We want to build a small companion robot for blind and low-vision people. It sits on the wearer's shoulder or stands on a desk, sees, listens and speaks by itself with no phone signal, and has a head with a screen for a face, so that people nearby can see what it is doing. The head has to look 80° to each side at 90°/s. The screen should be at least 55 mm corner to corner. We build to order for single customers, about 50 a year, so a damaged part must be replaceable on its own. Parts and shop time should stay under €350 a robot, including whatever we spend up front, spread over the first year.

Our software runs on a Raspberry Pi 3 A+ (65 x 56 mm, holes 58 x 49 mm), so that board goes in. Count on 5 W in use and give us two hours on a charge, from any USB-C charger. Treat the top of a shoulder as a round of 75 mm radius, front to back. People will tie it on with ordinary 20 mm webbing. Aim for 475 g, and stay within 240 mm front to back, 140 mm wide and 200 mm high, with the head turned any way it goes.

It gets worn outdoors in sun, in dry weather. Hair mustn't get caught in the neck. The outside should stay under 50 °C in a 25 °C room, and the warm side should face away from the wearer. Users must be able to tell front from back, and the switch from the charging port, by touch. It will get bumped in doorways: allow for 50 N on top of the head from the side or from behind, 50 N on the switch, and 100 N when somebody leans on the head.

## Design

**What the shoulder and the doorway ask**

The weight has to sit low and on both sides of the shoulder, and the head must survive a knock that is large for its size. The top of the head ends up 71.5 mm above the middle of its bearing, so 50 N there gives 50 x 0.0715 = 3.6 N·m. That moment, not the turning of the head, sizes the neck.

**An arch with the weight in its flaps**

The body is an arch with one flap down the chest and one down the back. The battery lies in the front flap and the computer in the rear one. The alternative is a plain saddle with the battery in the head. The 88 g of pack, tray and pads would then sit about 115 mm higher, which raises the centre of mass of a 550 g robot by 88 x 115 / 550 = 18 mm, on a perch that already slopes.

The parts inside set the arch's size:
- **Depth, 27.5 mm.** An upright micro servo reaches 25 mm below the crown. Add 0.9 mm of air and a 1.6 mm underside. Laid flat, the servo would need a right-angle gear.
- **Width, 105 mm.** The battery tray reaches 45.5 mm from the middle. Then come 2.4 mm of air, a 2 mm lip, a 0.2 mm gap and a 2.4 mm cheek: 52.5 mm.
- **Flaps, 55 mm straight.** The battery tray ends 51.6 mm down the flap, and the end wall begins at 53 mm.

Inside, the crown has a radius of 77.5 mm, less a 3 mm foam pad. The flaps pass 75.3 mm from the arch's centre, so a 75 mm shoulder meets the pad first. Friction won't hold the robot on a slope, so each tip has two strap eyes with 22 x 2.5 mm slots.

**A neck that spares the servo**

The cheap way is to screw the head onto the servo's output. The knock acts 79 mm above the 4.8 mm spline and gives 4.0 N·m. Even a solid shaft would see 32 x 3,960 / (π x 4.8³) = 365 MPa, and brass bends.

So one 6805 bearing, 25 x 37 x 7 mm, carries the head on an aluminium spindle. The knock becomes a couple of about 3.6 / 0.0265 = 136 N between the spindle's shoulder and its circlip. The servo's horn only pushes sideways in a slot at the spindle's foot, so it carries neither the head's weight nor its tilting moment, and may stand slightly off the axis.

Turning takes little. The head's inertia is about 0.096 x (0.098² + 0.054²) / 12 = 0.0001 kg·m². Reaching 90°/s in 0.1 s needs 1.6 mN·m. With the robot on its side and the 134 g of moving parts 10 mm off the axis, gravity adds 13 mN·m. The servo gives 60 mN·m running and 180 at stall, which leaves the rest for bearing drag and cable twist. It could turn at 600°/s; the computer holds it to 90.

A lug in the rotating ring meets the ends of a rebate in the collar at ±85°, beyond the working ±80°. The ring's skirt overlaps the fixed collar with 0.5 mm all round, to keep hair out.

**Two cables through a turning neck**

The head needs a 3.6 mm harness and a 2.6 mm camera lead. A slip ring adds cost for a turn of only 160°. Instead both cables rise through the spindle's 20 mm bore, past the 7 mm hub of the horn, and twist in a free loop between two ties. The cradle has a side slit, so the cables are laid in with their plugs already on.

**Printed bodies, because of the fifty**

Besides the flat window there are ten plastic pieces. Even at €2,000 a mould that is €20,000, or €400 a robot in the first year, more than the whole aim. So they are filament-printed, and a broken one is simply printed again.

The material is ASA. It stands sun, and at 1.07 g/cm³ against 1.27 for PETG it saves about 33 g on the 179 g of saddle prints.

Layers part more easily than they bend, so both saddle halves are printed on their sides, with the layers following the arch. Printed bores come out small and slightly oval, so the bearing seat is bored afterwards. The outer skin is 2 mm thick, growing to 3.4 mm at the crown, with a 10 mm deep lip along each side. The underside is 1.6 mm, and the cheeks are pocketed to 1.2 mm to save mass.

The spindle is turned from 6061 in one chucking and finished on a mill. A printed journal would creep under the bearing.

**The face**

Lens, screen and microphone sit in one row behind a single 80 x 42 mm polycarbonate window. That sets the 98 mm width of the head. One carrier presses the 2.4 inch display forward on foam and holds the camera and face board on its back. The shell is printed face down, so a knock from behind bends the chin across its layers. A 70 mm wide blend fills that corner. I estimate 9 MPa there against 15 MPa across layers, still to be tested.

**Heat away from the wearer**

The computer's 2.5 W would have to cross the 2 mm skin through a 25 x 25 mm thermal pad. At 0.18 W/m·K that is 18 K/W, or 44 K. An aluminium spreader of about 38 cm² brings it to 2.9 K/W, or 7 K. Eleven slots in the rear end wall let air in, and ten high in the rear skin, beside the speaker, let it out. In the far cheek they would blow at the wearer's neck when the robot sits on the left shoulder.

**Power**

A two-cell pack of 7.4 V and 1,800 mAh holds 13.3 Wh. At 5 W and 85% conversion it lasts 2.3 hours if emptied fully. The USB-C charger feeds the robot apart from the pack, so a charge can end while the robot runs. The servo has its own 5 V converter, so a stall doesn't pull down the computer. No two sockets on the power board take the same plug.

**Order of assembly and service**

Everything hangs from the outer saddle. Inserts, raised X, speaker, lamp and switch go in first. The head is built on its own. The bearing is pushed up into the collar, the spindle lowered through it, and the circlip fitted from below. Servo and cradle follow, then computer, boards, charger and battery. Six screws close the underside. Taking them out again opens the whole body, and four more open the head.

**Check against the brief**

- **Mass 475 g: missed.** Head 96, neck 38, saddle 179, battery group 88 and the rest 149 make 550 g, plus about 13 g of cables. That is 88 g too much, nearly half the weight of the saddle prints, and no cheap change saves it. Would you accept about 565 g, plus a few grams for the clutch below?
- **Size: met.** 215 mm long, 179 mm high, and 119 mm wide over the switch and the turned head, against 240, 200 and 140. On a desk it stands on its two tips, 170 mm apart.
- **Pan at 90°/s: met** by the servo's 600°/s; cable drag to be tested. **±80°: to be tested.** The horn's 21 teeth may sit 8.6° off centre, so the servo must reach 88.6° each way, or give way to one that does.
- **Screen: met**, 61 mm against 55.
- **Sees, listens and speaks by itself: met in hardware** by camera, microphone, speaker and the computer on board; the software is yours.
- **Two hours: not shown.** They take 11.8 of the 13.3 Wh, but the computer halts at 6.8 V and the pack ages. If a worn pack falls short when tested, a larger one must go in.
- **Computer, 20 mm webbing, 75 mm shoulder: met**, with bosses 58 x 49 mm apart, 22 mm slots and a pad of 74.5 mm radius.
- **Any USB-C charger: to be tested.** Charging while the robot runs wants 5 V at 3 A; a weaker charger will be slower.
- **Knocks and leaning: missed in the pan drive, the rest to be tested.** Of the stresses given here, the one in the head's chin comes closest to its limit, so the first robot should be knocked. A side knock also bends the 3.4 mm crown across its layers; that stress must be worked out before release. A blow on a corner of the head also twists the neck: 50 N at 49 mm is 2.5 N·m, far above the servo's stall torque, and no clutch protects the gears. A slipping clutch must go between horn and spindle, set above the torque for turning and below the servo's stall torque, so that after a slip the servo can run the head to its stops and find its angle again. The stop lug then takes the blow and has to be tested with it, and the clutch's room beside the cables is still to be checked.
- **Skin under 50 °C, warm side away from the wearer: to be tested.** At 50 °C the 38 cm² of skin over the spreader sheds only about 1 W of the computer's 2.5 W, so the air slots must carry much of the rest. The raised X covers part of the warm face. That face points away from the wearer, but the processor's heat sink ends 5.4 mm from the underside; if that side runs warmer, more heat must be led to the spreader. The air outlet points up and to the rear, 30° from upright, on either shoulder. The draught through it and the skin's strength there are to be tested.
- **Sun and dry weather: met** for the printed shells by the choice of ASA; window and foam pad are to be tested. So is the pack's temperature behind the black skin in full sun; above its maker's limit, the front flap needs a lighter colour. There are no seals against rain.
- **Hair: to be tested**, with the 0.5 mm gap.
- **Touch: met.** Only the rear flap has the raised X, and the switch stands in a 19 mm notch, the port in a 13 mm one.
- **Single parts replaceable: met.** With the far cheek glued to the underside, and the X, speaker and lamp to the outer saddle, one damaged part would take another with it. So four countersunk screws hold the cheek and two the X. Those of the X go in from outside at two opposite tips, since the heat spreader lies behind the rest. Speaker and lamp are held by beads of soft silicone, which are cut and peeled off for a repair. The window is taped and peels off too.
- **€350: not costed.** Parts, shop time and a fiftieth of the up-front spending must be added up before release. Printing, the hobby servo, the single bearing and the free cable loop serve it.

Two things to watch in the shop: the long saddle may lift at its corners while printing, and the bearing's outer ring may end up 0.2 mm loose or tight between lip and sleeve. Face or shim the sleeve to suit.

The model that follows still has the rigid drive. It can't be released until the clutch is in; the weight waits for your answer.

design.py (build123d, millimetres) builds the pieces and their assembly, and ends with product, the parts list, where each made piece names the folder of its shop programs. Its other words: bodies: what moves as one, the first standing still; joins: how the copies of a body hold; joints: a tree, each at 0 in the pose drawn; flexible: thin and springy; cables: drawn only; order: each copy with the way it comes from, and how far; show: about six seconds of the product at work; in_place: wound, tied or threaded where it sits; yearly: how many are made in a year; spec: the ratings, loads, sizes and flows of such a product; drives: what moves each axis. Part 1 of 2:

FILE: design.py
"""A companion robot whose arched saddle sits on a shoulder or stands on a desk, and whose head pans."""
from math import cos, radians, sin

from build123d import *


WALL, GAP = 2, 0.2
THIN, LIGHT = 1.6, 1.2  # walls of four beads for underside, head cover and battery tray, and of three for cheeks and X

# Saddle: one section, mirrored about the neck. Depths count inward from its outer face.
SADDLE_WIDTH, SADDLE_DEPTH = 105, 27.5
CROWN_RADIUS, SHOULDER_RADIUS, TIP_RADIUS = 105, 55, 2
CROWN_ANGLE, FLAP_ANGLE, FLAP_LENGTH = 37, 54, 55
CHEEK, CHEEK_EDGE, SKIN_EDGE = 2.4, 1, 1.4
CHEEK_INSIDE = SADDLE_WIDTH / 2 - CHEEK
BODY_HALF = CHEEK_INSIDE - GAP
FLOOR_DEPTH = SADDLE_DEPTH - THIN
CHEEK_RIM = 4  # the cheeks are pocketed inside from this depth on
SKIN_RUN = FLAP_LENGTH - WALL - GAP  # the skin stops inside the end walls
CROWN_SWELL, LIP_DEPTH, LIP_RELIEF = 1.4, 10, (27, 2)  # the skin thickens inward toward the collar, and a lip stiffens each side
PANEL_DEPTH, PANEL_SPAN, GUSSET = 22, (-30, 28), 24
SWITCH_NOTCH, PORT_NOTCH = (-27, -8), (11.5, 24.5)
NOTCH_DEPTH, NOTCH_RADIUS, NOTCH_MOUTH = 21, 4, 3
SWITCH_SPOT, PORT_SPOT, LAMP_SPOT = (-16.5, 11), (18, 13), (-0.5, 9.5)  # y, and drop below the crown
SWITCH_BUSH, SWITCH_NUT, SWITCH_BUTTON, SWITCH_PROUD, SWITCH_STROKE = 8, (12.5, 4), 6, 12, 2
SWITCH_BODY = (12, 10, 10)
LAMP_SLIT, LAMP_BOSS = (1.4, 3.2), 4.4
GRILLE_ANGLE, GRILLE_HOLE, GRILLE_RINGS = -23, 1.4, ((3.4, 6), (6.7, 12), (10, 16), (13.3, 20))
VENT, INLET_PITCH, INLET_COUNT, INLET_DEPTH = (3, 12), 7, 11, 12.5  # in the rear end wall
OUTLET_ANGLE, OUTLET_XS = -30, range(20, 45, 6)  # high in the rear skin, on each side of the speaker
STRAP_X, STRAP_SLOT, STRAP_BAR = 25, (22, 2.5), (7, 3.5)  # eyes for the wearer's 20 mm webbing: slot, and bar along the flap and deep
TONGUE, CHEEK_BOSS = 3, 6
CHEEK_SPOTS = (-FLAP_ANGLE, 46), (-25, 0), (25, 0), (FLAP_ANGLE, 46)  # angle and run of the far cheek's screws
CLOSING_X, CLOSING_ANGLE, CLOSING_SEAT, TIP_SCREW_DEPTH = 45, 3.5, 4.5, 7.5
PAD_WIDTH, PAD_ANGLE = 80, 22
FOAM, FOAM_SQUEEZED = 3, 2  # one sheet for all pads

# Raised X on the rear flap
X_RUN, X_ANGLE, X_ARM, X_WIDTH, X_HEIGHT = 24.5, 28, 50.5, 9.5, 5.5
X_TIP, X_SIDE_BLEND, X_TOP_BLEND = 2.5, 5, 12
PEG, PEG_REACH, PEG_FLOAT = 5, 30, 0.6  # the near peg floats so much each way in its slot
X_SCREW_REACH, X_SCREW_SEAT, X_SCREW_SINK, X_BOSS = 46, 2, 4.8, 6  # the heads sit so high above the flap, and the bosses reach so deep

# Neck: heights count up from the crown.
PAN_POSE, PAN_LIMIT, PAN_STOP = 11, 80, 85
COLLAR, COLLAR_BLEND, RING, RING_FOOT, NECK_HEIGHT = 45, 2.5, 50, 8, 26.5
INDEX_HOLE, INDEX_HEIGHT = 2.8, 18.5
BEARING_BORE, BEARING_OUTSIDE, BEARING_WIDTH = 25, 37, 7  # 6805
INNER_LAND, OUTER_LAND, BEARING_FOOT, SEAT_FOOT = 28.4, 33, 11.5, 9
BEARING_TOP = BEARING_FOOT + BEARING_WIDTH
COLLAR_TOP, SPINDLE_FOOT, SPINDLE_FLANGE_FOOT, DECK_FOOT = 21.5, 6.5, 22, NECK_HEIGHT - WALL
PASSAGE, PASSAGE_MOUTH, LUG_ANGLE, REBATE = 20, 1, 12, 40
LUG_INSIDE, SPINDLE_FLANGE = REBATE / 2 + 0.5, RING - 2 * (WALL + GAP)
SPINDLE_FLAT, JOURNAL_LEAD_IN, EDGE_BREAK = LUG_INSIDE - GAP, 0.5, 0.3
CIRCLIP_GROOVE, CIRCLIP_THICKNESS, CIRCLIP_BACK, CIRCLIP_LUG = (23.9, 1.3), 1.2, 3, 4.4  # DIN 471 for a 25 shaft
CIRCLIP_FOOT = BEARING_FOOT - CIRCLIP_THICKNESS
HEAD_SCREW_RADIUS, SPIGOT, SPIGOT_KEY = 18.5, 23.6, (4, 1.5)

# Micro servo of the MG90S pattern: heights count up from its base
SERVO_FOOT, SERVO_CASE, SERVO_OFFSET = -25, (22.8, 12.2, 22.5), 5.3
FLANGE_FOOT, FLANGE_THICKNESS, FLANGE_SPAN, FLANGE_PITCH = 18.5, 2.2, 32.2, 27.8
TOWER_TOP, SPLINE, SPLINE_TEETH, SPLINE_TOP = 28.5, 4.8, 21, 32.3
HORN_FOOT, HORN_TOP, HORN_HUB, HORN_TIP, HORN_REACH, HORN_ARM = 29, 33.5, 7, 4, 14, 1.5
HORN_SLOT, HORN_HEADROOM, HORN_LEAD_IN = 4.7, 0.5, 0.8
HORN_SLOT_TOP = SERVO_FOOT + HORN_TOP + HORN_HEADROOM
CRADLE_TOP, CRADLE_PLATE, CRADLE_SCREW_X = SERVO_FOOT + FLANGE_FOOT, 5, 28
SERVO_ENTRY, LEAD_NOTCH = 4.2, (1.6, 4)
CRADLE_WINDOW, CABLE_SLIT, CABLE_SLIT_ANGLE, TIE_POST_Y = (18, 8.9), 5, 238, -13.5

# Ties that grip both neck cables, on a post of the cradle and an eye under the head's roof
TIE, TIE_HEAD, TIE_POST, HARNESS = (2.5, 1), (4.5, 4.5, 3.5), (6.4, 2), 3.6
USB_LEAD = 2.6
TIE_EYE, TIE_EYE_Z, TIE_TUNNEL = 8, 39, 1.6

# Head: x across, y up, z from the face rearward.
HEAD_WIDTH, HEAD_HEIGHT, HEAD_CORNER = 98, 60, 12
HEAD_DEPTH, HEAD_AXIS = 54, 23
TAPER_DEPTH, TAPER_INSET = 9.5, 7
FLOOR, FLOOR_WIDTH = 3.6, 54  # thicker over the neck
CHIN_WIDTH, CHIN_DEPTH = 70, 16  # the floor is blended into the tapered chin so wide, and from so far back
COVER, COVER_EDGE, COVER_SINK = 3.5, 2.8, 2.2
COVER_LIP, COVER_LIP_LENGTHS, RIB = 2.5, (44, 26), 1.6
SEAM = HEAD_DEPTH - COVER
COVER_SCREWS = [(side * x, y) for x, y in ((28.5, 25), (41, -20.5)) for side in (-1, 1)]
EAR_BASE, EAR_RIM, EAR_PROUD, EAR_BLEND, EAR_SPOT = 26, 23, 4, 2, (-3, 27.5)
EAR_DISH, EAR_DISH_DEPTH = 20, 3.4
SCREEN_OPENING, LENS_OPENING, MIC_PORT = (51, 38), 8, 2
CAMERA_X, CAMERA_SCREW_Y, CAMERA_BOARD, CAMERA_SOCKET_Y = -35.5, 14, 1, 6
MIC_X, MIC_DUCT, GASKET_HOLE = 35.5, 8.5, 2.5
WINDOW, WINDOW_CORNER, WINDOW_THICKNESS = (80, 42), 8, 1
DISPLAY, DISPLAY_FRONT = (60.3, 42.7, 2.8), WALL + WINDOW_THICKNESS  # 2.4 inch panel
FRAME_FRONT = DISPLAY_FRONT + DISPLAY[2] + FOAM_SQUEEZED
CARRIER_SEAT, CARRIER_BACK = 11, 13
CARRIER_SCREWS = [(x, y) for x in (-43.3, 43.3) for y in (-10, 10)]
TAIL_SLOT, TAIL_X, TAB_PITCH, CARRIER_WINDOW = (16, 32), -19, (30, 14), (25, 32)

# Boards and cells
BOARD = 1.6
JST = {"XH": (2.5, 4.9, 5.75, 7, 9.8), "PH": (2, 3.9, 4.5, 6, 8), "GH": (1.25, 4.5, 4.25, 4.5, 7.2)}  # pitch, ends, width, height, height with the plug
PLUG_GRIP = 0.03
FACE_BOARD, FACE_BOARD_X, FACE_BOARD_HOLES = (48, 30), 16, (40, 23)
FACE_SOCKETS = {"neck": (-1, 8), "display": (-19, 0)}
POWER_BOARD, POWER_HOLES, POWER_ANGLE, POWER_DEPTH = (76, 40), (69, 33), 27, 8.4
# No two sockets of a board take the same plug, and only the XH ones carry the pack's voltage.
KINDS = {"battery": ("XH", 3), "charger": ("XH", 4), "speaker": ("PH", 2), "servo": ("PH", 3), "panel": ("PH", 4), "computer": ("PH", 14),
         "supply": ("PH", 14), "head": ("GH", 12), "neck": ("PH", 12)}
POWER_SOCKETS = {"battery": (-25.5, -15), "charger": (-30.7, 8.7), "speaker": (-12.5, 15.5), "servo": (-4.3, 15.5), "panel": (-22, 15.5), "computer": (16, 15.5)}
SOCKET_TURN = {"computer": 180}  # so that its lead runs pin to pin without a twist
COMPUTER, COMPUTER_HOLES, COMPUTER_RUN, COMPUTER_DEPTH = (65, 56, 1.4), (58, 49), 21, 7.5  # Raspberry Pi 3 A+
HEADER_Y, HEADER_BASE, HEADER_SOCKET, HEADER_PITCH, USB_Y, USB_AXIS = -24.5, 2.5, (51.3, 5, 8.5), 2.54, -3.5, 3.5
SPACER, SPACER_FLATS, SPACER_THREAD = HEADER_BASE + HEADER_SOCKET[2], 4, 6
HEADER_BOARD, HEADER_BOARD_PINS, HEADER_SOCKETS = (COMPUTER[0], 20), -6, {"supply": 15.5, "head": -12}  # size, y of the pins' middle, x of each socket
SPREADER, SPREADER_Y, SPREADER_THICKNESS = (92, 50), 5, 0.91
SPREADER_CORNER, ANTENNA_CORNER = (10, 9), (19, 0)  # cut away for the bosses of the tip screws and the X, and from here outward for the radio's antenna
PROCESSOR, PROCESSOR_CHIP, THERMAL_PAD = (5.5, -3.5), (14, 14, 1.6), (25, 25, 5)
SINK, SINK_BASE, SINK_FIN, SINK_FINS = (20, 20, 10), 2, 1, 6
BATTERY, BATTERY_RUN, BATTERY_PLAY = (70, 50, 10.5), 24.5, 0.5
CUSHION = 0.75 * FOAM  # each of the pack's two pads, as fitted; they take up its swelling
BATTERY_DEPTH = WALL + CUSHION
TRAY_FLOOR = BATTERY_DEPTH + BATTERY[2] + CUSHION
TRAY_BACK, TRAY_BLEND = TRAY_FLOOR + THIN, 3
TRAY_HOLES, TRAY_SEAT, TRAY_COLUMN, BATTERY_LEAD_X, BATTERY_LEAD_NOTCH = (83, 24), 7.4, 8, -9.5, (10, 6.6)
CHARGER, CHARGER_SLOT, CHARGER_PADS, USB_C = (28, 18), 19.5, (6.5, -17.5), (8.9, 3.2)
CHARGER_RIB = (11, 6, 3)
SPEAKER, SPEAKER_HEIGHT, SPEAKER_DEPTH = 28, 5, 4.5

# Holes for heat-set inserts and screws
INSERT_HOLE, INSERT_LENGTH = {1.6: 2.6, 2: 3, 2.5: 3.5}, {1.6: 3, 2: 3, 2.5: 4}
CLEARANCE, COUNTERBORE = {1.6: 1.9, 2: 2.4, 2.5: 2.9}, {1.6: 3.4, 2.5: 5.6}
PILOT, BOSS, COUNTERSINK, HEX_KEY = 1.8, 7, 5.6, {1.6: 1.5, 2: 1.5, 2.5: 2}

UP, DOWN = (Align.CENTER, Align.CENTER, Align.MIN), (Align.CENTER, Align.CENTER, Align.MAX)


def slant(length, angle):
    """(y, z) of a length that leans by this angle from upright."""
    return Vector(length * sin(radians(angle)), length * cos(radians(angle)))


# The saddle stands on the rounded inner corners of its two tips.
SHOULDER_OFFSET = slant(CROWN_RADIUS - SHOULDER_RADIUS, CROWN_ANGLE)
TIP_CENTRE = SHOULDER_OFFSET + slant(SHOULDER_RADIUS - SADDLE_DEPTH + TIP_RADIUS, FLAP_ANGLE) + slant(FLAP_LENGTH - TIP_RADIUS, FLAP_ANGLE + 90)
ARCH_CENTRE = Vector(0, TIP_RADIUS - TIP_CENTRE.Y)
CROWN = ARCH_CENTRE.Y + CROWN_RADIUS


def section_point(side, angle, depth, run=0):
    """(y, z) in the saddle's section: round the crown and shoulder by an angle, then a run down the flap."""
    if angle <= CROWN_ANGLE:
        spot = ARCH_CENTRE + slant(CROWN_RADIUS - depth, angle)
    else:
        spot = ARCH_CENTRE + SHOULDER_OFFSET + slant(SHOULDER_RADIUS - depth, angle) + slant(run, angle + 90)
    return side * spot.X, spot.Y


def station(angle, run=0):
    """A frame on the saddle's outer face, x across, y rearward, z inward. Angles to the front count plus."""
    return Location((0, *section_point(1 if angle > 0 else -1, abs(angle), 0, run)), (180 - angle, 0, 0))


def corners(pitch, z=0, x=0):
    return [Pos(x + a * pitch[0] / 2, b * pitch[1] / 2, z) for a in (-1, 1) for b in (-1, 1)]


def on_panel(spot, inward=0):
    """A frame on the switch panel with z pointing out of the saddle's side."""
    return Location(Plane((-BODY_HALF + inward, spot[0], CROWN - spot[1]), x_dir=(0, 1, 0), z_dir=(-1, 0, 0)))


AT_CROWN = Pos(0, 0, CROWN)
AT_NECK = AT_CROWN * Rot(0, 0, PAN_POSE)
AT_FACE = AT_NECK * Location((0, HEAD_AXIS, NECK_HEIGHT + HEAD_HEIGHT / 2), (90, 0, 0))
AT_SERVO = AT_CROWN * Pos(0, 0, SERVO_FOOT)
AT_GRILLE, AT_POWER = station(GRILLE_ANGLE), station(POWER_ANGLE)
AT_X, AT_COMPUTER, AT_BATTERY = station(-FLAP_ANGLE, X_RUN), station(-FLAP_ANGLE, COMPUTER_RUN), station(FLAP_ANGLE, BATTERY_RUN)
TIP_SEATS = [station(side * FLAP_ANGLE, FLAP_LENGTH - CLOSING_SEAT) * Location((0, 0, TIP_SCREW_DEPTH), (side * 90, 0, 0)) for side in (-1, 1)]
CLOSING_SEATS = [station(CLOSING_ANGLE) * Pos(0, 0, SADDLE_DEPTH - CLOSING_SEAT), *TIP_SEATS]
CLOSING_SCREWS = [place * Pos(x, 0) for place in CLOSING_SEATS for x in (-CLOSING_X, CLOSING_X)]
CHEEK_SCREWS = [station(*place) * Location((CHEEK_INSIDE, 0, FLOOR_DEPTH - BOSS / 2), (0, 90, 0)) for place in CHEEK_SPOTS]
CRADLE_SCREWS = [station(0) * Pos(x, 0, -CRADLE_TOP) for x in (-CRADLE_SCREW_X, CRADLE_SCREW_X)]
COMPUTER_SCREWS = [AT_COMPUTER * spot for spot in corners(COMPUTER_HOLES, COMPUTER_DEPTH)]
TRAY_SCREWS = [AT_BATTERY * spot for spot in corners(TRAY_HOLES, TRAY_SEAT)]
POWER_SCREWS = [AT_POWER * spot for spot in corners(POWER_HOLES, POWER_DEPTH)]
SERVO_SCREWS = [(SERVO_OFFSET + side * FLANGE_PITCH / 2, 0) for side in (-1, 1)]
HEAD_SCREWS = [Rot(0, 0, angle) * Pos(HEAD_SCREW_RADIUS, 0) for angle in (30, 150, 270)]
HEADER_HOLES = [(side * COMPUTER_HOLES[0] / 2, HEADER_BOARD_PINS) for side in (-1, 1)]
CAMERA_SCREWS = [(CAMERA_X, -CAMERA_SCREW_Y), (CAMERA_X, CAMERA_SCREW_Y)]
PEGS = [Rot(0, 0, angle) * Pos(PEG_REACH, 0) for angle in (X_ANGLE, X_ANGLE + 180)]
X_SCREWS = [Rot(0, 0, angle) * Pos(X_SCREW_REACH, 0) for angle in (-X_ANGLE, 180 - X_ANGLE)]  # on the arm without pegs
AT_TIE_POST = Pos(0, TIE_POST_Y, CRADLE_TOP - CRADLE_PLATE + TIE[0])
AT_TIE_EYE = Location(Plane((0, HEAD_HEIGHT / 2 - WALL - TIE_TUNNEL - TIE_POST[1] / 2, TIE_EYE_Z), x_dir=(0, 0, 1), z_dir=(1, 0, 0)))
HARNESS_TIES = [AT_CROWN * AT_TIE_POST, AT_FACE * AT_TIE_EYE]
CHARGER_BACK = PORT_SPOT[0] - USB_C[1] / 2 - BOARD
CHARGER_EDGE = -BODY_HALF + WALL + GAP


def arch(top, bottom, run=FLAP_LENGTH, x=0, swell=0):
    """The saddle's section between two depths; its top lies deeper at the crown by the swell."""
    with BuildSketch(Plane.YZ.offset(x)) as section:
        with BuildLine():
            for side in (-1, 1):
                for depth in (top, bottom):
                    ThreePointArc(*[section_point(side, a, depth) for a in (CROWN_ANGLE, (CROWN_ANGLE + FLAP_ANGLE) / 2, FLAP_ANGLE)])
                    Line(section_point(side, FLAP_ANGLE, depth), section_point(side, FLAP_ANGLE, depth, run))
                Line(section_point(side, FLAP_ANGLE, top, run), section_point(side, FLAP_ANGLE, bottom, run))
            for depth, middle in ((top, top + swell), (bottom, bottom)):
                ThreePointArc(section_point(-1, CROWN_ANGLE, depth), (0, CROWN - middle), section_point(1, CROWN_ANGLE, depth))
        make_face()
    return section.sketch


def sector(inner, outer, middle, angle, z):
    """Part of a ring between two diameters."""
    with BuildSketch(Plane.XY.offset(z)) as ring:
        with BuildLine():
            arcs = [CenterArc((0, 0), d / 2, middle - angle / 2, angle) for d in (inner, outer)]
            for end in (0, 1):
                Line(arcs[0] @ end, arcs[1] @ end)
        make_face()
    return ring.sketch


def head_outline(inset, z):
    with BuildSketch(Plane.XY.offset(z)) as outline:
        RectangleRounded(HEAD_WIDTH - 2 * inset, HEAD_HEIGHT - 2 * inset, HEAD_CORNER - inset)
    return outline.sketch


def horn_outline(z):
    """The servo's single-arm horn, pointing forward."""
    hub, tip = HORN_HUB / 2, HORN_TIP / 2
    with BuildSketch(Plane.XY.offset(z)) as outline:
        Circle(hub)
        Polygon((hub - 0.5, 0), (tip, HORN_REACH), (-tip, HORN_REACH), (0.5 - hub, 0), align=None)
        with Locations((0, HORN_REACH)):
            Circle(tip)
    return outline.sketch


def make_outer_saddle():
    """The black skin with its collar and grille. Everything inside the saddle hangs from it."""
    with BuildPart() as panel:
        with Locations((-BODY_HALF, PANEL_SPAN[0])):
            Box(WALL, PANEL_SPAN[1] - PANEL_SPAN[0], CROWN, align=Align.MIN)
        # Two gussets take the thumb's push and keep the switch from turning
        for side in (-1, 1):
            with BuildSketch(Plane.XZ.offset(side * (SWITCH_BODY[0] + WALL + 1) / 2 - SWITCH_SPOT[0])):
                Polygon((-BODY_HALF, CROWN), (-BODY_HALF, CROWN - GUSSET), (GUSSET - BODY_HALF, CROWN), align=None)
            extrude(amount=WALL / 2, both=True)
        extrude(arch(SKIN_EDGE, PANEL_DEPTH), SADDLE_WIDTH / 2, both=True, mode=Mode.INTERSECT)
    with BuildPart() as saddle:
        extrude(arch(0, SADDLE_DEPTH, SKIN_RUN), SADDLE_WIDTH / 2, both=True)
        with Locations(AT_CROWN * Pos(0, 0, -LIP_DEPTH)):
            Cylinder(COLLAR / 2, LIP_DEPTH + COLLAR_TOP, rotation=(0, 0, 90), align=UP)
        fillet([e for e in saddle.edges().filter_by_position(Axis.Z, CROWN - LIP_DEPTH, CROWN + GAP) if e.bounding_box().size.X < SADDLE_WIDTH / 2
                and abs(e.center().X) < COLLAR], COLLAR_BLEND)
        # A rebate along each side takes the inner saddle's cheeks.
        for side in (-1, 1):
            extrude(arch(SKIN_EDGE, SADDLE_DEPTH + 1, FLAP_LENGTH + 1, side * BODY_HALF), 2 * CHEEK, dir=(side, 0, 0), mode=Mode.SUBTRACT)
        # Hollow, but for a lip along each side
        extrude(arch(WALL, SADDLE_DEPTH + 1, swell=CROWN_SWELL), BODY_HALF - WALL, both=True, mode=Mode.SUBTRACT)
        extrude(arch(LIP_DEPTH, SADDLE_DEPTH + 1, FLAP_LENGTH + 1), SADDLE_WIDTH, both=True, mode=Mode.SUBTRACT)
        with Locations(*[station(side * FLAP_ANGLE, FLAP_LENGTH) * Pos(0, 0, WALL) for side in (-1, 1)]):
            Box(SADDLE_WIDTH, 2 * CLOSING_SEAT, LIP_DEPTH, align=UP, mode=Mode.SUBTRACT)
        # The near lip is eased where the USB plug goes in
        with BuildSketch(Plane(AT_COMPUTER * Location((-BODY_HALF, USB_Y, LIP_DEPTH), (90, 90, 0)))):
            Trapezoid(*LIP_RELIEF, 30, rotation=180, align=(Align.CENTER, Align.MIN))
        extrude(amount=WALL, both=True, mode=Mode.SUBTRACT)
        add(panel.part)
        # H7 seat of the 6805 bearing under a lip, entered from below; its mouth pilots the cradle
        with Locations(AT_CROWN * Pos(0, 0, BEARING_TOP)):
            Cylinder(BEARING_OUTSIDE / 2, NECK_HEIGHT, align=DOWN, mode=Mode.SUBTRACT)
            Cylinder(OUTER_LAND / 2, NECK_HEIGHT, align=UP, mode=Mode.SUBTRACT)
        with Locations(AT_CROWN * Pos(0, 0, SEAT_FOOT - 1)):
            Cone(BEARING_OUTSIDE / 2 + 1, BEARING_OUTSIDE / 2, 1, align=UP, mode=Mode.SUBTRACT)
            Cylinder(BEARING_OUTSIDE / 2 + 1, BEARING_TOP, align=DOWN, mode=Mode.SUBTRACT)
        # Room for the head of the servo's outer screw
        with Locations(AT_CROWN * Pos(*SERVO_SCREWS[1], 0.4 - WALL)):
            Cylinder(COUNTERBORE[2.5] / 2, WALL + 1, align=DOWN, mode=Mode.SUBTRACT)
        # The ends of this rebate stop the rotor's lug
        extrude(sector(REBATE, RING, 0, 2 * PAN_STOP + LUG_ANGLE, CROWN + BEARING_TOP), NECK_HEIGHT, dir=(0, 0, 1), mode=Mode.SUBTRACT)
        with Locations(AT_CROWN * Location((-COLLAR / 2, 0, INDEX_HEIGHT), (0, 90, 0))):
            Cylinder(INDEX_HOLE / 2, 2 * WALL, mode=Mode.SUBTRACT)
        # Speaker seat with four ledges
        with Locations(AT_GRILLE * Pos(0, 0, 1.5)):
            Cylinder(SPEAKER / 2 + GAP + RIB, SPEAKER_DEPTH + 2, align=UP)
        with BuildPart(mode=Mode.SUBTRACT):
            with Locations(AT_GRILLE):
                Cylinder(SPEAKER / 2 + GAP, SADDLE_DEPTH, align=UP)
            extrude(arch(-1, WALL), BODY_HALF, both=True, mode=Mode.SUBTRACT)
            with Locations(AT_GRILLE):
                with PolarLocations(SPEAKER / 2, 4, 9):
                    Box(3, 1.4, SPEAKER_DEPTH, align=UP, mode=Mode.SUBTRACT)
        with BuildSketch(Plane(AT_GRILLE)):
            Circle(GRILLE_HOLE / 2)
            for radius, count in GRILLE_RINGS:
                with PolarLocations(radius, count):
                    Circle(GRILLE_HOLE / 2)
        extrude(amount=SPEAKER_DEPTH, both=True, mode=Mode.SUBTRACT)
        # Bosses for the inner saddle, the cradle, the two boards, the battery tray and the raised X
        with Locations(*CLOSING_SCREWS[:2]):
            Box(BOSS, BOSS, SADDLE_DEPTH - CLOSING_SEAT - 1, align=DOWN)
        for places, height in ((CRADLE_SCREWS, -CRADLE_TOP), (COMPUTER_SCREWS, COMPUTER_DEPTH), (TRAY_SCREWS, TRAY_SEAT)):
            with Locations(*places):
                Cylinder(BOSS / 2, height - 1, align=DOWN)
        with Locations(*CLOSING_SCREWS[2:]):
            Box(BOSS, 2 * (TIP_SCREW_DEPTH - WALL) + 1, BOSS, align=DOWN)
        with Locations(*[AT_X * place * Pos(0, 0, 1) for place in X_SCREWS]):
            Cylinder(3, X_BOSS - 1, align=UP)
        for places, spare in ((CLOSING_SCREWS + CRADLE_SCREWS, 1), (COMPUTER_SCREWS + TRAY_SCREWS, 1.5)):
            with Locations(*places):
                Cylinder(INSERT_HOLE[2.5] / 2, INSERT_LENGTH[2.5] + spare, align=DOWN, mode=Mode.SUBTRACT)
        with Locations(*POWER_SCREWS):
            Cylinder(3, POWER_DEPTH - 2.4, align=DOWN)
            Cylinder(PILOT / 2, 5.5, align=DOWN, mode=Mode.SUBTRACT)
        # A hole places the X, and a slot in line with it sets its angle; the X covers both
        with BuildSketch(Plane(AT_X)):
            with Locations(PEGS[0]):
                Circle((PEG + GAP) / 2)
            with Locations(PEGS[1]):
                SlotCenterToCenter(2 * PEG_FLOAT, PEG + GAP)
        extrude(amount=WALL + GAP, both=True, mode=Mode.SUBTRACT)
        with Locations(*[AT_X * place for place in X_SCREWS]):
            Cylinder(PILOT / 2, 2 * (X_BOSS - 1), mode=Mode.SUBTRACT)
        # Air outlets; they run along the arch, so that the skin between them still carries
        with Locations(*[station(OUTLET_ANGLE) * Pos(side * x, 0) for side in (-1, 1) for x in OUTLET_XS]):
            Box(*VENT, 4 * WALL, mode=Mode.SUBTRACT)
        # Slot in which the charger stands
        with BuildSketch(Plane.XY.offset(CROWN - WALL)):
            with Locations((-BODY_HALF, CHARGER_BACK - GAP - WALL)):
                Rectangle(CHARGER[0] + 3 * WALL + 2 * GAP, WALL, align=Align.MIN)
            with Locations((CHARGER_EDGE + CHARGER[0] - WALL, CHARGER_BACK - GAP)):
                Rectangle(3 * WALL + GAP, BOARD + 2 * GAP + RIB, align=Align.MIN)
        extrude(amount=WALL - CHARGER_SLOT)
        with Locations((CHARGER_EDGE - GAP, CHARGER_BACK - GAP, CROWN - PORT_SPOT[1] + CHARGER[1] / 2 + 2 * GAP)):
            Box(CHARGER[0] + 2 * GAP, BOARD + 2 * GAP, CHARGER_SLOT, align=(Align.MIN, Align.MIN, Align.MAX), mode=Mode.SUBTRACT)
        # Panel holes: USB-C receptacle, M8 switch bush, 3 mm lamp
        with BuildSketch(Plane(on_panel(PORT_SPOT))):
            SlotOverall(USB_C[0] + 2 * GAP, USB_C[1] + 2 * GAP, rotation=90)
            Rectangle(USB_C[1] + 2 * GAP, PANEL_DEPTH, align=(Align.CENTER, Align.MIN))
        extrude(amount=WALL + GAP / 2, both=True, mode=Mode.SUBTRACT)
        with Locations(on_panel(SWITCH_SPOT)):
            Cylinder(SWITCH_BUSH / 2 + GAP, 3 * WALL, mode=Mode.SUBTRACT)
        with Locations(on_panel(LAMP_SPOT)):
            Cylinder(3, LAMP_BOSS, align=DOWN)
            Cylinder(1.6, LAMP_BOSS, align=DOWN, mode=Mode.SUBTRACT)
    return saddle.part


def cheek_outline(x, notched):
    with BuildSketch(Plane.YZ.offset(x)) as cheek:
        add(Plane.YZ.to_local_coords(arch(SKIN_EDGE + GAP, SADDLE_DEPTH)))
        fillet(cheek.vertices().sort_by(Axis.Y)[:2], TIP_RADIUS)
        if notched:
            for rear, front in (SWITCH_NOTCH, PORT_NOTCH):
                with Locations(((rear + front) / 2, CROWN)):
                    RectangleRounded(front - rear, 2 * NOTCH_DEPTH, NOTCH_RADIUS, mode=Mode.SUBTRACT)
            fillet([v for v in cheek.vertices() if v.Y > CROWN - NOTCH_DEPTH / 2], NOTCH_MOUTH)
    return cheek.sketch


def ramped(place, top, height, length):
    """A pad whose top lies on the frame's z = 0. Its sides slope at 45 degrees along x, so that it prints without supports."""
    with BuildPart() as pad:
        with BuildSketch(Plane(place * Rot(-90, 0, 0))):
            Trapezoid(top + 2 * height, height, 45, align=(Align.CENTER, Align.MAX))
        extrude(amount=length / 2, both=True)
    return pad.part


def make_inner_saddle():
    """The blue underside with its notched cheek and its end walls. The front one is shut, since the battery lies behind it."""
    eye_length, eye_depth = [bar + STRAP_SLOT[1] for bar in STRAP_BAR]
    eyes = [(side, station(side * FLAP_ANGLE, FLAP_LENGTH) * Pos(x, 0, SADDLE_DEPTH)) for side in (-1, 1) for x in (-STRAP_X, STRAP_X)]
    with BuildPart() as saddle:
        extrude(cheek_outline(0, False), CHEEK_INSIDE, both=True)
        extrude(cheek_outline(-SADDLE_WIDTH / 2, True), CHEEK, dir=(1, 0, 0))
        extrude(arch(-1, FLOOR_DEPTH, FLAP_LENGTH - WALL), CHEEK_INSIDE, both=True, mode=Mode.SUBTRACT)
        fillet(saddle.faces().sort_by(Axis.X)[0].edges(), CHEEK_EDGE)
        # Pockets inside the cheek, before and behind the switch panel
        with BuildSketch(Plane.YZ.offset(-CHEEK_INSIDE)):
            add(Plane.YZ.to_local_coords(arch(CHEEK_RIM, FLOOR_DEPTH, FLAP_LENGTH - WALL)))
            with Locations((PANEL_SPAN[0], 0)):
                Rectangle(PANEL_SPAN[1] - PANEL_SPAN[0], CROWN, align=Align.MIN, mode=Mode.SUBTRACT)
        extrude(amount=CHEEK - LIGHT, dir=(-1, 0, 0), mode=Mode.SUBTRACT)
        with Locations(on_panel(LAMP_SPOT)):
            Box(*LAMP_SLIT, 3 * CHEEK, mode=Mode.SUBTRACT)
        # Pads with counterbores for the six closing screws
        for place in CLOSING_SCREWS:
            add(ramped(place, BOSS + 1, CLOSING_SEAT - THIN + GAP, BOSS + 2))
        with Locations(*[place * Pos(0, 0, CLOSING_SEAT + GAP) for place in CLOSING_SCREWS]):
            CounterBoreHole(CLEARANCE[2.5] / 2, COUNTERBORE[2.5] / 2, CLOSING_SEAT + GAP - WALL, depth=CLOSING_SEAT + 1)
        # Bosses for the far cheek's screws
        for place in CHEEK_SCREWS:
            add(ramped(place * Rot(0, -90, 0) * Pos(0, 0, -BOSS / 2), 2 * CHEEK_BOSS, BOSS + GAP, BOSS))
        with Locations(*CHEEK_SCREWS):
            Cylinder(INSERT_HOLE[2.5] / 2, 2 * (INSERT_LENGTH[2.5] + 2), mode=Mode.SUBTRACT)
        # Air inlets under the computer
        with Locations(station(-FLAP_ANGLE, FLAP_LENGTH) * Pos(0, 0, INLET_DEPTH)):
            with GridLocations(INLET_PITCH, 0, INLET_COUNT, 1):
                Box(VENT[0], 3 * WALL, VENT[1], mode=Mode.SUBTRACT)
        # Strap eyes: from the slot in the underside a way leads round a bar to the end wall, walled off from the inside
        for side, tip in eyes:
            length, depth = eye_length + RIB, eye_depth + RIB
            add(ramped(tip * Pos(0, side * (length + WALL) / 2, -depth), STRAP_SLOT[0] + 2 * RIB, depth - THIN, length - WALL))
        for side, tip in eyes:
            with BuildSketch(Plane(tip * Rot(0, 90, 0))):
                RectangleRounded(2 * eye_depth, 2 * eye_length, STRAP_SLOT[1] + 1)
                RectangleRounded(2 * STRAP_BAR[1], 2 * STRAP_BAR[0], 1, mode=Mode.SUBTRACT)
            extrude(amount=STRAP_SLOT[0] / 2, both=True, mode=Mode.SUBTRACT)
        # A rib keeps the charger in its slot
        add(ramped(Location((CHARGER_EDGE + CHARGER_RIB[0], CHARGER_BACK + BOARD / 2, CROWN - PORT_SPOT[1] - CHARGER[1] / 2 - GAP), (180, 0, 0)), *CHARGER_RIB))
        split(bisect_by=Plane.YZ.offset(CHEEK_INSIDE), keep=Keep.BOTTOM)
    return saddle.part


def make_far_cheek():
    """Printed apart and screwed to the inner saddle's open side"""
    with BuildPart() as cheek:
        extrude(cheek_outline(SADDLE_WIDTH / 2, False), CHEEK, dir=(-1, 0, 0))
        fillet(cheek.faces().sort_by(Axis.X)[-1].edges(), CHEEK_EDGE)
        # Pocket inside its rim
        extrude(arch(CHEEK_RIM, FLOOR_DEPTH - GAP / 2 - RIB, FLAP_LENGTH - WALL - GAP / 2, CHEEK_INSIDE), CHEEK - LIGHT, dir=(1, 0, 0), mode=Mode.SUBTRACT)
        # A tongue locates it on the floor and between the end walls
        extrude(arch(FLOOR_DEPTH - GAP / 2 - RIB, FLOOR_DEPTH - GAP / 2, FLAP_LENGTH - WALL - GAP / 2, CHEEK_INSIDE), TONGUE, dir=(-1, 0, 0))
        with Locations(CLOSING_SCREWS[1] * Pos(0, 0, -1)):
            Box(2 * (CHEEK_INSIDE - CLOSING_X), BOSS + 2 + 2 * GAP, CLOSING_SEAT, align=UP, mode=Mode.SUBTRACT)
        with Locations(*CHEEK_SCREWS):
            Box(BOSS + 1, BOSS + 2 * GAP, 2 * TONGUE, align=DOWN, mode=Mode.SUBTRACT)
        chamfer(cheek.edges().group_by(Axis.X)[0], 0.4)
        # It keeps its full thickness round the screws
        with Locations(*CHEEK_SCREWS):
            Cylinder(BOSS / 2, CHEEK - LIGHT / 2, align=UP)
        with Locations(*[place * Pos(0, 0, CHEEK) for place in CHEEK_SCREWS]):
            CounterSinkHole(CLEARANCE[2.5] / 2, COUNTERSINK / 2, CHEEK + 1, 90)
    return cheek.part


def make_raised_x():
    """Its back lies on z = 0, and its pegs point into the flap."""
    with BuildPart() as cross:
        with BuildSketch() as outline:
            for side in (-1, 1):
                RectangleRounded(2 * X_ARM, X_WIDTH, X_TIP, rotation=side * X_ANGLE)
            fillet([v for v in outline.vertices() if abs(v.Y) < GAP], X_SIDE_BLEND)
            fillet([v for v in outline.vertices() if abs(v.X) < GAP], X_TOP_BLEND)
        extrude(amount=-X_HEIGHT)
        chamfer(cross.edges().group_by(Axis.Z)[0], 0.5)
        # Hollow behind, but for a bridge under each peg and the two tips that take screws
        with BuildSketch():
            offset(outline.sketch, -LIGHT)
            with Locations(*PEGS):
                Rectangle(PEG + 2 * WALL, X_WIDTH, mode=Mode.SUBTRACT)
            with Locations(*X_SCREWS):
                Rectangle(2 * (X_ARM - X_SCREW_REACH), X_WIDTH, mode=Mode.SUBTRACT)
        extrude(amount=LIGHT - X_HEIGHT, mode=Mode.SUBTRACT)
        with Locations(*PEGS):
            Cylinder(PEG / 2, WALL - GAP, align=UP)
        chamfer(cross.edges().group_by(Axis.Z)[-1], 0.6)
        with Locations(*[place * Location((0, 0, -X_HEIGHT), (180, 0, 0)) for place in X_SCREWS]):
            CounterBoreHole(CLEARANCE[2] / 2, X_SCREW_SINK / 2, X_HEIGHT - X_SCREW_SEAT)
    return cross.part


def make_shoulder_pad():
    with BuildPart() as pad:
        extrude(Plane.YZ * sector(2 * (CROWN_RADIUS - SADDLE_DEPTH - FOAM), 2 * (CROWN_RADIUS - SADDLE_DEPTH), 90, 2 * PAD_ANGLE, 0), PAD_WIDTH / 2, both=True)
    return pad.part


def make_neck_rotor():
    """The visible upper ring of the neck. Its deck lies between the spindle's flange and the head."""
    with BuildPart() as rotor:
        with BuildSketch(Plane.XZ):
            Polygon((SPIGOT / 2 + GAP, DECK_FOOT), (RING / 2 - WALL, DECK_FOOT), (RING / 2 - WALL, RING_FOOT + 0.4),
                    (RING / 2 - WALL + 0.4, RING_FOOT), (RING / 2 - 0.6, RING_FOOT), (RING / 2, RING_FOOT + 0.6), (RING / 2, NECK_HEIGHT - 0.4), (RING / 2 - 0.4, NECK_HEIGHT),
                    (SPIGOT / 2 + GAP + 0.4, NECK_HEIGHT), (SPIGOT / 2 + GAP, NECK_HEIGHT - 0.4), align=None)
        revolve(axis=Axis.Z)
        # The stop lug; it keys into the flat of the spindle's flange
        extrude(sector(2 * LUG_INSIDE, RING - WALL, 0, LUG_ANGLE, DECK_FOOT), DECK_FOOT - BEARING_TOP - 0.5, dir=(0, 0, -1))
        # Keyway for the head's spigot, and holes for its screws
        with Locations((0, -SPIGOT / 2, DECK_FOOT)):
            Box(SPIGOT_KEY[0] + 2 * GAP, 2 * (SPIGOT_KEY[1] + GAP), WALL, align=UP, mode=Mode.SUBTRACT)
        with Locations(*HEAD_SCREWS):
            Hole(CLEARANCE[2.5] / 2, 2 * NECK_HEIGHT)
        # A pin through this hole holds the head straight while the horn is entered.
        with Locations(Location((-RING / 2, 0, INDEX_HEIGHT), (0, 90, 0))):
            Cylinder(INDEX_HOLE / 2, 3 * WALL, mode=Mode.SUBTRACT)
    return rotor.part


def make_neck_spindle():
    """Carries the head. Its h6 journal goes right through the 6805 bearing, and the cables pass through its bore"""
    with BuildPart() as spindle:
        for diameter, foot in ((BEARING_BORE, SPINDLE_FOOT), (INNER_LAND, BEARING_TOP), (SPINDLE_FLANGE, SPINDLE_FLANGE_FOOT)):
            with Locations((0, 0, foot)):
                Cylinder(diameter / 2, DECK_FOOT - foot, align=UP)
        chamfer(spindle.edges().group_by(Axis.Z)[0], JOURNAL_LEAD_IN)
        chamfer([e for e in spindle.edges().filter_by(GeomType.CIRCLE) if e.radius > SPINDLE_FLANGE / 2 - GAP], EDGE_BREAK)
        Hole(PASSAGE / 2, 2 * NECK_HEIGHT)
        fillet([e for e in spindle.edges().filter_by(GeomType.CIRCLE) if e.radius < PASSAGE / 2 + GAP], PASSAGE_MOUTH)
        # Groove for the DIN 471 circlip
        with BuildSketch(Plane.XY.offset(CIRCLIP_FOOT)):
            Circle(INNER_LAND / 2)
            Circle(CIRCLIP_GROOVE[0] / 2, mode=Mode.SUBTRACT)
        extrude(amount=CIRCLIP_GROOVE[1], mode=Mode.SUBTRACT)
        # The slot takes the horn's arm only, so that the servo may stand off the axis without side load.
        with BuildSketch(Plane.XZ):
            with Locations((0, SPINDLE_FOOT)):
                Rectangle(HORN_SLOT, HORN_SLOT_TOP - SPINDLE_FOOT, align=(Align.CENTER, Align.MIN))
                Trapezoid(HORN_SLOT + 2 * HORN_LEAD_IN, HORN_LEAD_IN, 45, align=(Align.CENTER, Align.MIN))
        extrude(amount=-BEARING_BORE, mode=Mode.SUBTRACT)
        with Locations((SPINDLE_FLAT, 0, SPINDLE_FLANGE_FOOT)):
            Box(RING, RING, NECK_HEIGHT, align=(Align.MIN, Align.CENTER, Align.CENTER), mode=Mode.SUBTRACT)
        with Locations(*[place * Location((0, 0, SPINDLE_FLANGE_FOOT), (180, 0, 0)) for place in HEAD_SCREWS]):
            CounterSinkHole(CLEARANCE[2.5] / 2, COUNTERSINK / 2, DECK_FOOT - SPINDLE_FLANGE_FOOT, 90)
    return spindle.part


def make_servo_cradle():
    """Carries the servo; its sleeve holds the bearing's outer ring up against the collar's lip"""
    sleeve, underside = BEARING_OUTSIDE / 2 - GAP, CRADLE_TOP - CRADLE_PLATE
    with BuildPart() as cradle:
        with BuildSketch(Plane.XY.offset(CRADLE_TOP)):
            Circle(sleeve)
            SlotCenterToCenter(2 * CRADLE_SCREW_X, 15)
            with Locations((0, SERVO_ENTRY / 2)):
                RectangleRounded(CRADLE_SCREW_X, SERVO_CASE[1] + SERVO_ENTRY + 14, 6, align=(Align.MIN, Align.CENTER))
        extrude(amount=-CRADLE_PLATE)
        with Locations((0, 0, CRADLE_TOP)):
            Cylinder(sleeve, BEARING_FOOT - CRADLE_TOP, align=UP)
        chamfer(cradle.edges().group_by(Axis.Z)[-1], 0.4)
        with Locations((0, 0, CRADLE_TOP)):
            Cylinder(OUTER_LAND / 2, NECK_HEIGHT, align=UP, mode=Mode.SUBTRACT)
        # Room for the circlip's lugs
        with Locations((0, 0, CIRCLIP_FOOT - 1)):
            Cylinder(OUTER_LAND / 2 + 0.5, NECK_HEIGHT, align=UP, mode=Mode.SUBTRACT)
        with Locations((0, SERVO_ENTRY / 2, CRADLE_TOP)):
            Box(CRADLE_SCREW_X, SERVO_CASE[1] + SERVO_ENTRY + 1, NECK_HEIGHT, align=(Align.MIN, Align.CENTER, Align.MIN), mode=Mode.SUBTRACT)
        # The cables' window, and a slit through which they are laid in from the side
        with BuildSketch(Plane.XY.offset(underside)) as window:
            with Locations((0, -OUTER_LAND / 2)):
                Rectangle(*CRADLE_WINDOW, align=(Align.CENTER, Align.MIN))
            Circle(OUTER_LAND / 2, mode=Mode.INTERSECT)
            fillet(window.vertices(), 2)
        extrude(amount=CRADLE_PLATE, mode=Mode.SUBTRACT)
        with Locations(Rot(0, 0, CABLE_SLIT_ANGLE) * Pos(sleeve, 0, underside)):
            Box(2 * CABLE_SLIT, CABLE_SLIT, NECK_HEIGHT, align=UP, mode=Mode.SUBTRACT)
        # Post for the cables' tie, which is reached from below. It hangs from the sleeve, and a bead keeps the tie on.
        with BuildSketch(Plane.XY.offset(underside)):
            with Locations((0, TIE_POST_Y)):
                SlotOverall(*TIE_POST)
        extrude(amount=CRADLE_PLATE + WALL)
        with Locations(Location((0, TIE_POST_Y + TIE_POST[1] / 2, underside), (45, 0, 0))):
            Box(TIE_POST[0], 1, 1, mode=Mode.SUBTRACT)
        with Locations((0, TIE_POST_Y, CRADLE_TOP)):
            Box(TIE_POST[0] - TIE_POST[1], OUTER_LAND / 2 + TIE_POST_Y + 1, WALL, align=(Align.CENTER, Align.MAX, Align.MIN))
        with Locations(Location((0, TIE_POST_Y - TIE_POST[1] / 2, underside + 0.6), (0, 90, 0))):
            Cylinder(0.5, TIE_POST[0] - TIE_POST[1] - 1)
        # The servo drops in forward of its place, where a notch lets its lead through, and then slides back.
        with BuildSketch(Plane.XY.offset(CRADLE_TOP)):
            with Locations((SERVO_OFFSET, SERVO_ENTRY / 2)):
                Rectangle(SERVO_CASE[0] + 2 * GAP, SERVO_CASE[1] + SERVO_ENTRY + 2 * GAP)
            with Locations((SERVO_OFFSET - SERVO_CASE[0] / 2 - GAP, SERVO_ENTRY)):
                Rectangle(2 * LEAD_NOTCH[0], LEAD_NOTCH[1])
            with Locations(*SERVO_SCREWS):
                Circle(PILOT / 2)
            with GridLocations(2 * CRADLE_SCREW_X, 0, 2, 1):
                Circle(CLEARANCE[2.5] / 2)
        extrude(amount=-CRADLE_PLATE, mode=Mode.SUBTRACT)
    return cradle.part


def wall_boss(x, y, heading, z, shift=0):
    """The outline of a screw boss that runs out to the head's wall."""
    with BuildSketch(Plane.XY.offset(z)) as boss:
        with Locations(Pos(x, y) * Rot(0, 0, heading) * Pos(shift + 4, 0)):
            SlotCenterToCenter(8, 6)
    return boss.sketch


def make_head_shell():
    floor = Location((0, -HEAD_HEIGHT / 2, HEAD_AXIS), (-90, 0, 0))
    with BuildPart() as room:
        loft([head_outline(TAPER_INSET + 1, WALL), head_outline(WALL, TAPER_DEPTH + 0.7)], ruled=True)
        extrude(head_outline(WALL, TAPER_DEPTH + 0.7), SEAM)
        for (x, y), heading in zip(COVER_SCREWS, (90, 90, 212, -32)):
            extrude(wall_boss(x, y, heading, SEAM - 6), 6, mode=Mode.SUBTRACT)
            loft([wall_boss(x, y, heading, SEAM - 6), wall_boss(x, y, heading, SEAM - 16, 9)], mode=Mode.SUBTRACT)
        for x, y in CARRIER_SCREWS:
            extrude(wall_boss(x, y, 0 if x > 0 else 180, 0), CARRIER_SEAT, mode=Mode.SUBTRACT)
        with Locations((0, -HEAD_HEIGHT / 2)):
            Box(FLOOR_WIDTH, FLOOR, SEAM - COVER_LIP - 2 * GAP, align=(Align.CENTER, Align.MIN, Align.MIN), mode=Mode.SUBTRACT)
        # A knock on the head bends the chin across its layers, so a blend fills the corner to the floor
        with BuildSketch(Plane.YZ):
            with Locations((-HEAD_HEIGHT / 2, 0)):
                Polygon((0, WALL), (TAPER_INSET, WALL), (FLOOR, CHIN_DEPTH), (0, CHIN_DEPTH), align=None)
        extrude(amount=CHIN_WIDTH / 2, both=True, mode=Mode.SUBTRACT)
        with Locations(*[floor * place for place in HEAD_SCREWS]):
            Cylinder(BOSS / 2, INSERT_LENGTH[2.5] + 1.5, align=UP, mode=Mode.SUBTRACT)
    with BuildPart() as shell:
        loft([head_outline(TAPER_INSET, 0), head_outline(0, TAPER_DEPTH)], ruled=True)
        extrude(head_outline(0, TAPER_DEPTH), SEAM - TAPER_DEPTH)
        chamfer(shell.edges().group_by(Axis.Z)[-1], 0.3)
        add(room.part, mode=Mode.SUBTRACT)
        # Eye for the cables' tie: a bar between two ramps
        with BuildSketch(Plane(AT_TIE_EYE)):
            SlotOverall(*TIE_POST)
        extrude(amount=TIE_EYE / 2, both=True)
        for side in (-1, 1):
            with BuildSketch(Plane(AT_TIE_EYE).offset(side * (TIE_EYE / 2 - RIB / 2))):
                with Locations((0, -TIE_TUNNEL - TIE_POST[1] / 2)):
                    Trapezoid(TIE_POST[0] + 2 * (TIE_TUNNEL + TIE_POST[1]), TIE_TUNNEL + TIE_POST[1], 45, align=(Align.CENTER, Align.MIN))
            extrude(amount=WALL / 2, both=True)
        # Ears: a blended boss with a dished centre
        for side in (-1, 1):
            axis = Axis((side * HEAD_WIDTH / 2, *EAR_SPOT), (side, 0, 0))
            with BuildSketch(Plane(axis.position, x_dir=(0, 0, 1), z_dir=(0, side, 0))) as ear:
                with BuildLine():
                    Polyline((0, EAR_PROUD - EAR_DISH_DEPTH), (0, 0), (EAR_BASE / 2, 0), (EAR_RIM / 2, EAR_PROUD), (EAR_DISH / 2, EAR_PROUD))
                    TangentArc((0, EAR_PROUD - EAR_DISH_DEPTH), (EAR_DISH / 2, EAR_PROUD), tangent=(1, 0))
                make_face()
                fillet(ear.vertices().group_by(Axis.Y)[-1], 1.2)
            revolve(axis=axis)
        fillet([e for e in shell.edges().filter_by(GeomType.CIRCLE) if abs(e.radius - EAR_BASE / 2) < 0.01], EAR_BLEND)
        # Openings of the face for screen, lens and microphone
        with BuildSketch():
            RectangleRounded(*SCREEN_OPENING, 2)
            with Locations((CAMERA_X, 0)):
                Circle(LENS_OPENING / 2)
            with Locations((MIC_X, 0)):
                Circle(MIC_PORT / 2)
        extrude(amount=WALL, mode=Mode.SUBTRACT)
        # Keyed spigot into the rotor, round the cable hole
        with BuildSketch(Plane(floor)):
            Circle(SPIGOT / 2)
            with Locations((0, -SPIGOT / 2)):
                Rectangle(SPIGOT_KEY[0], 2 * SPIGOT_KEY[1])
        extrude(amount=GAP - WALL)
        with Locations(floor * Pos(0, 0, FLOOR - PASSAGE_MOUTH)):
            Cylinder(PASSAGE / 2, FLOOR + WALL, align=DOWN, mode=Mode.SUBTRACT)
            Cone(PASSAGE / 2, PASSAGE / 2 + FLOOR, FLOOR, align=UP, mode=Mode.SUBTRACT)
        with Locations(*[floor * place for place in HEAD_SCREWS]):
            Cylinder(INSERT_HOLE[2.5] / 2, BOSS, align=UP, mode=Mode.SUBTRACT)
        for spots, z, size in ((COVER_SCREWS, SEAM, 1.6), (CARRIER_SCREWS, CARRIER_SEAT, 2)):
            with Locations(*[(x, y, z) for x, y in spots]):
                Cylinder(INSERT_HOLE[size] / 2, INSERT_LENGTH[size] + 1, align=DOWN, mode=Mode.SUBTRACT)
    return shell.part

def make_head_cover():
    """The seam lies on z = 0."""
    with BuildPart() as cover:
        extrude(head_outline(0, 0), COVER)
        fillet(cover.edges().group_by(Axis.Z)[-1], COVER_EDGE)
        # Four locating lips between the shell's bosses, and a hollow inside them
        with BuildSketch():
            Rectangle(HEAD_WIDTH - 2 * (WALL + GAP), COVER_LIP_LENGTHS[1])
            Rectangle(COVER_LIP_LENGTHS[0], HEAD_HEIGHT - 2 * (WALL + GAP))
        extrude(amount=-COVER_LIP)
        chamfer(cover.edges().group_by(Axis.Z)[0], 0.4)
        with BuildSketch(Plane.XY.offset(COVER - THIN)):
            add(head_outline(WALL + GAP + RIB, 0))
            with Locations(*COVER_SCREWS):
                Circle(4, mode=Mode.SUBTRACT)
        extrude(amount=-2 * COVER, mode=Mode.SUBTRACT)
        with Locations(*[(x, y, COVER) for x, y in COVER_SCREWS]):
            CounterBoreHole(CLEARANCE[1.6] / 2, COUNTERBORE[1.6] / 2, COVER_SINK)
    return cover.part


def make_head_carrier():
    """Presses the display against the window, and carries camera and face board on its back"""
    with BuildPart() as carrier:
        with BuildSketch(Plane.XY.offset(CARRIER_SEAT)):
            RectangleRounded(*WINDOW, WINDOW_CORNER)
            RectangleRounded(HEAD_WIDTH - 2 * WALL - 1.4, 26, 3)
        extrude(amount=CARRIER_BACK - CARRIER_SEAT)
        with BuildSketch(Plane.XY.offset(CARRIER_SEAT)):
            Rectangle(DISPLAY[0], WINDOW[1])
            Rectangle(DISPLAY[0] - 2 * WALL, WINDOW[1] - 2 * WALL, mode=Mode.SUBTRACT)
            with Locations(*CAMERA_SCREWS, *corners(FACE_BOARD_HOLES, x=FACE_BOARD_X)):
                Circle(3)
        extrude(amount=FRAME_FRONT - CARRIER_SEAT)
        # Tabs that locate the display
        with BuildSketch(Plane.XY.offset(CARRIER_BACK)):
            with GridLocations(DISPLAY[0] + RIB + 2 * GAP, TAB_PITCH[1], 2, 2):
                Rectangle(RIB, 4)
            with GridLocations(TAB_PITCH[0], DISPLAY[1] + 1.2 + 2 * GAP, 2, 2):
                Rectangle(8, 1.2)
        extrude(amount=DISPLAY_FRONT + 1.5 - CARRIER_BACK)
        with BuildSketch(Plane.XY.offset(CARRIER_BACK)):
            with GridLocations(DISPLAY[0], TAB_PITCH[1], 2, 2):
                Rectangle(2, 4)
            with GridLocations(TAB_PITCH[0], WINDOW[1], 2, 2):
                Rectangle(8, 2)
        extrude(amount=FRAME_FRONT - CARRIER_BACK)
        # Sound duct from the window to the microphone
        with Locations((MIC_X, 0, CARRIER_SEAT)):
            Cylinder(MIC_DUCT / 2, CARRIER_SEAT - DISPLAY_FRONT - FOAM_SQUEEZED, align=DOWN)
        with BuildSketch(Plane.XY.offset(CARRIER_BACK)):
            with Locations((MIC_X, 0)):
                Circle(MIC_PORT / 2)
            with Locations((CAMERA_X, 0)):
                Circle(LENS_OPENING / 2 - GAP)
            with Locations((TAIL_X, 0)):
                RectangleRounded(*TAIL_SLOT, 3)
            with Locations(*CARRIER_SCREWS):
                Circle(CLEARANCE[2] / 2)
            with Locations(*corners(FACE_BOARD_HOLES, x=FACE_BOARD_X)):
                Circle(PILOT / 2)
            with Locations(*CAMERA_SCREWS):
                Circle(INSERT_HOLE[2] / 2)
            with Locations((FACE_BOARD_X + FACE_SOCKETS["neck"][0], 0)):
                RectangleRounded(*CARRIER_WINDOW, 3)
        extrude(amount=-CARRIER_BACK, mode=Mode.SUBTRACT)
    return carrier.part


def make_face_window():
    with BuildPart() as window:
        with BuildSketch():
            RectangleRounded(*WINDOW, WINDOW_CORNER)
            with Locations((MIC_X, 0)):
                Circle(MIC_PORT / 2, mode=Mode.SUBTRACT)
        extrude(amount=WINDOW_THICKNESS)
    return window.part


def make_display_pad():
    with BuildPart() as pad:
        with BuildSketch():
            RectangleRounded(DISPLAY[0] - 1, WINDOW[1], 1)
            RectangleRounded(DISPLAY[0] - 7, WINDOW[1] - 6, 1, mode=Mode.SUBTRACT)
        extrude(amount=FOAM)
    return pad.part


def make_microphone_gasket():
    with BuildPart() as gasket:
        with BuildSketch():
            Circle(MIC_DUCT / 2)
            Circle(GASKET_HOLE / 2, mode=Mode.SUBTRACT)
        extrude(amount=FOAM)
    return gasket.part


def make_battery_pad():
    with BuildPart() as pad:
        with BuildSketch():
            RectangleRounded(BATTERY[0] - 2, BATTERY[1] - 2, 3)
        extrude(amount=FOAM)
    return pad.part


def make_battery_tray():
    """A hard lid over the pouch, which lies between two pads and touches no edge"""
    room = [size + 2 * BATTERY_PLAY for size in BATTERY[:2]]
    with BuildPart() as tray:
        with BuildSketch(Plane.XY.offset(TRAY_SEAT)) as outline:
            RectangleRounded(room[0] + 2 * THIN, room[1] + 2 * THIN, THIN)
            with GridLocations(0, TRAY_HOLES[1], 1, 2):
                SlotCenterToCenter(TRAY_HOLES[0], TRAY_COLUMN)
            fillet([v for v in outline.vertices() if abs(v.X) < TRAY_HOLES[0] / 2 - GAP and abs(v.Y) < room[1] / 2 - GAP], TRAY_BLEND)
        extrude(amount=TRAY_BACK - TRAY_SEAT)
        chamfer(tray.edges().group_by(Axis.Z)[-1], 0.4)
        with Locations((0, 0, TRAY_FLOOR)):
            Box(*room, TRAY_FLOOR, align=DOWN, mode=Mode.SUBTRACT)
        chamfer(tray.faces().sort_by(Axis.Z)[0].inner_wires()[0].edges(), 0.6)
        with Locations((BATTERY_LEAD_X, room[1] / 2, TRAY_SEAT)):
            Box(BATTERY_LEAD_NOTCH[0], 3 * WALL, BATTERY_LEAD_NOTCH[1], align=UP, mode=Mode.SUBTRACT)
        with Locations(*corners(TRAY_HOLES, TRAY_BACK)):
            Hole(CLEARANCE[2.5] / 2)
    return tray.part


def make_heat_spreader():
    """Taped flat to the rear flap's skin, away from the wearer, over two of the computer's bosses; it leaves the antenna free"""
    with BuildPart() as spreader:
        with BuildSketch() as outline:
            Rectangle(*SPREADER)
            with Locations((0, SPREADER[1] / 2)):
                with GridLocations(SPREADER[0], 0, 2, 1):
                    Rectangle(2 * SPREADER_CORNER[0], 2 * SPREADER_CORNER[1], mode=Mode.SUBTRACT)
            with Locations((ANTENNA_CORNER[0], ANTENNA_CORNER[1] - SPREADER_Y)):
                Rectangle(*SPREADER, align=(Align.MIN, Align.MAX), mode=Mode.SUBTRACT)
            fillet(outline.vertices(), 2)
            with Locations((0, COMPUTER_HOLES[1] / 2 - SPREADER_Y)):
                with GridLocations(COMPUTER_HOLES[0], 0, 2, 1):
                    Circle(BOSS / 2 + GAP, mode=Mode.SUBTRACT)
        extrude(amount=SPREADER_THICKNESS)
    return spreader.part


def bare_board(size, holes):
    with BuildSketch() as outline:
        RectangleRounded(*size, 2)
        with GridLocations(*holes, 2, 2):
            Circle(1.25, mode=Mode.SUBTRACT)
    return outline.sketch


def make_power_board():
    with BuildPart() as board:
        extrude(bare_board(POWER_BOARD, POWER_HOLES), BOARD)
    return board.part


def make_face_board():
    with BuildPart() as board:
        extrude(bare_board(FACE_BOARD, FACE_BOARD_HOLES), BOARD)
        with Locations((MIC_X - FACE_BOARD_X, 0)):
            Hole(0.25)
    return board.part


def make_header_board():
    """Stands on the computer's 40 pins and on two of its screw holes, and shares the signals out to two keyed sockets"""
    with BuildPart() as board:
        with BuildSketch():
            RectangleRounded(*HEADER_BOARD, 2)
            with Locations(*HEADER_HOLES):
                Circle(1.35, mode=Mode.SUBTRACT)
        extrude(amount=BOARD)
    return board.part


# Bought parts

def make_servo_case():
    with BuildPart() as case:
        with Locations((SERVO_OFFSET, 0)):
            Box(*SERVO_CASE, align=UP)
        fillet(case.edges().filter_by(Axis.Z), 1)
        with BuildSketch(Plane.XY.offset(FLANGE_FOOT)):
            with Locations((SERVO_OFFSET, 0)):
                RectangleRounded(FLANGE_SPAN, SERVO_CASE[1], 1)
            with Locations(*SERVO_SCREWS):
                Circle(1.15, mode=Mode.SUBTRACT)
        extrude(amount=FLANGE_THICKNESS)
        with BuildSketch(Plane.XY.offset(SERVO_CASE[2])):
            Circle(5.9)
            with Locations((6, 0)):
                Circle(2.8)
        extrude(amount=TOWER_TOP - SERVO_CASE[2])
        with Locations((0, 0, TOWER_TOP)):
            Cylinder(SPLINE / 2 + 0.05, 6, align=DOWN, mode=Mode.SUBTRACT)
    return case.part


def spline_outline():
    """The servo's 21 serrations."""
    with BuildSketch(Plane.XY.offset(HORN_FOOT)) as outline:
        Polygon(*[slant(SPLINE / 2 - 0.25 * (n % 2), -180 * n / SPLINE_TEETH) for n in range(2 * SPLINE_TEETH)], align=None)
    return outline.sketch


def make_servo_output():
    with BuildPart() as output:
        with Locations((0, 0, HORN_FOOT)):
            Cylinder(SPLINE / 2, HORN_FOOT - SERVO_CASE[2] - 0.1, align=DOWN)
        extrude(spline_outline(), SPLINE_TOP - HORN_FOOT)
        with Locations((0, 0, SPLINE_TOP)):
            Cylinder(1.25, 5, align=DOWN, mode=Mode.SUBTRACT)
    return output.part
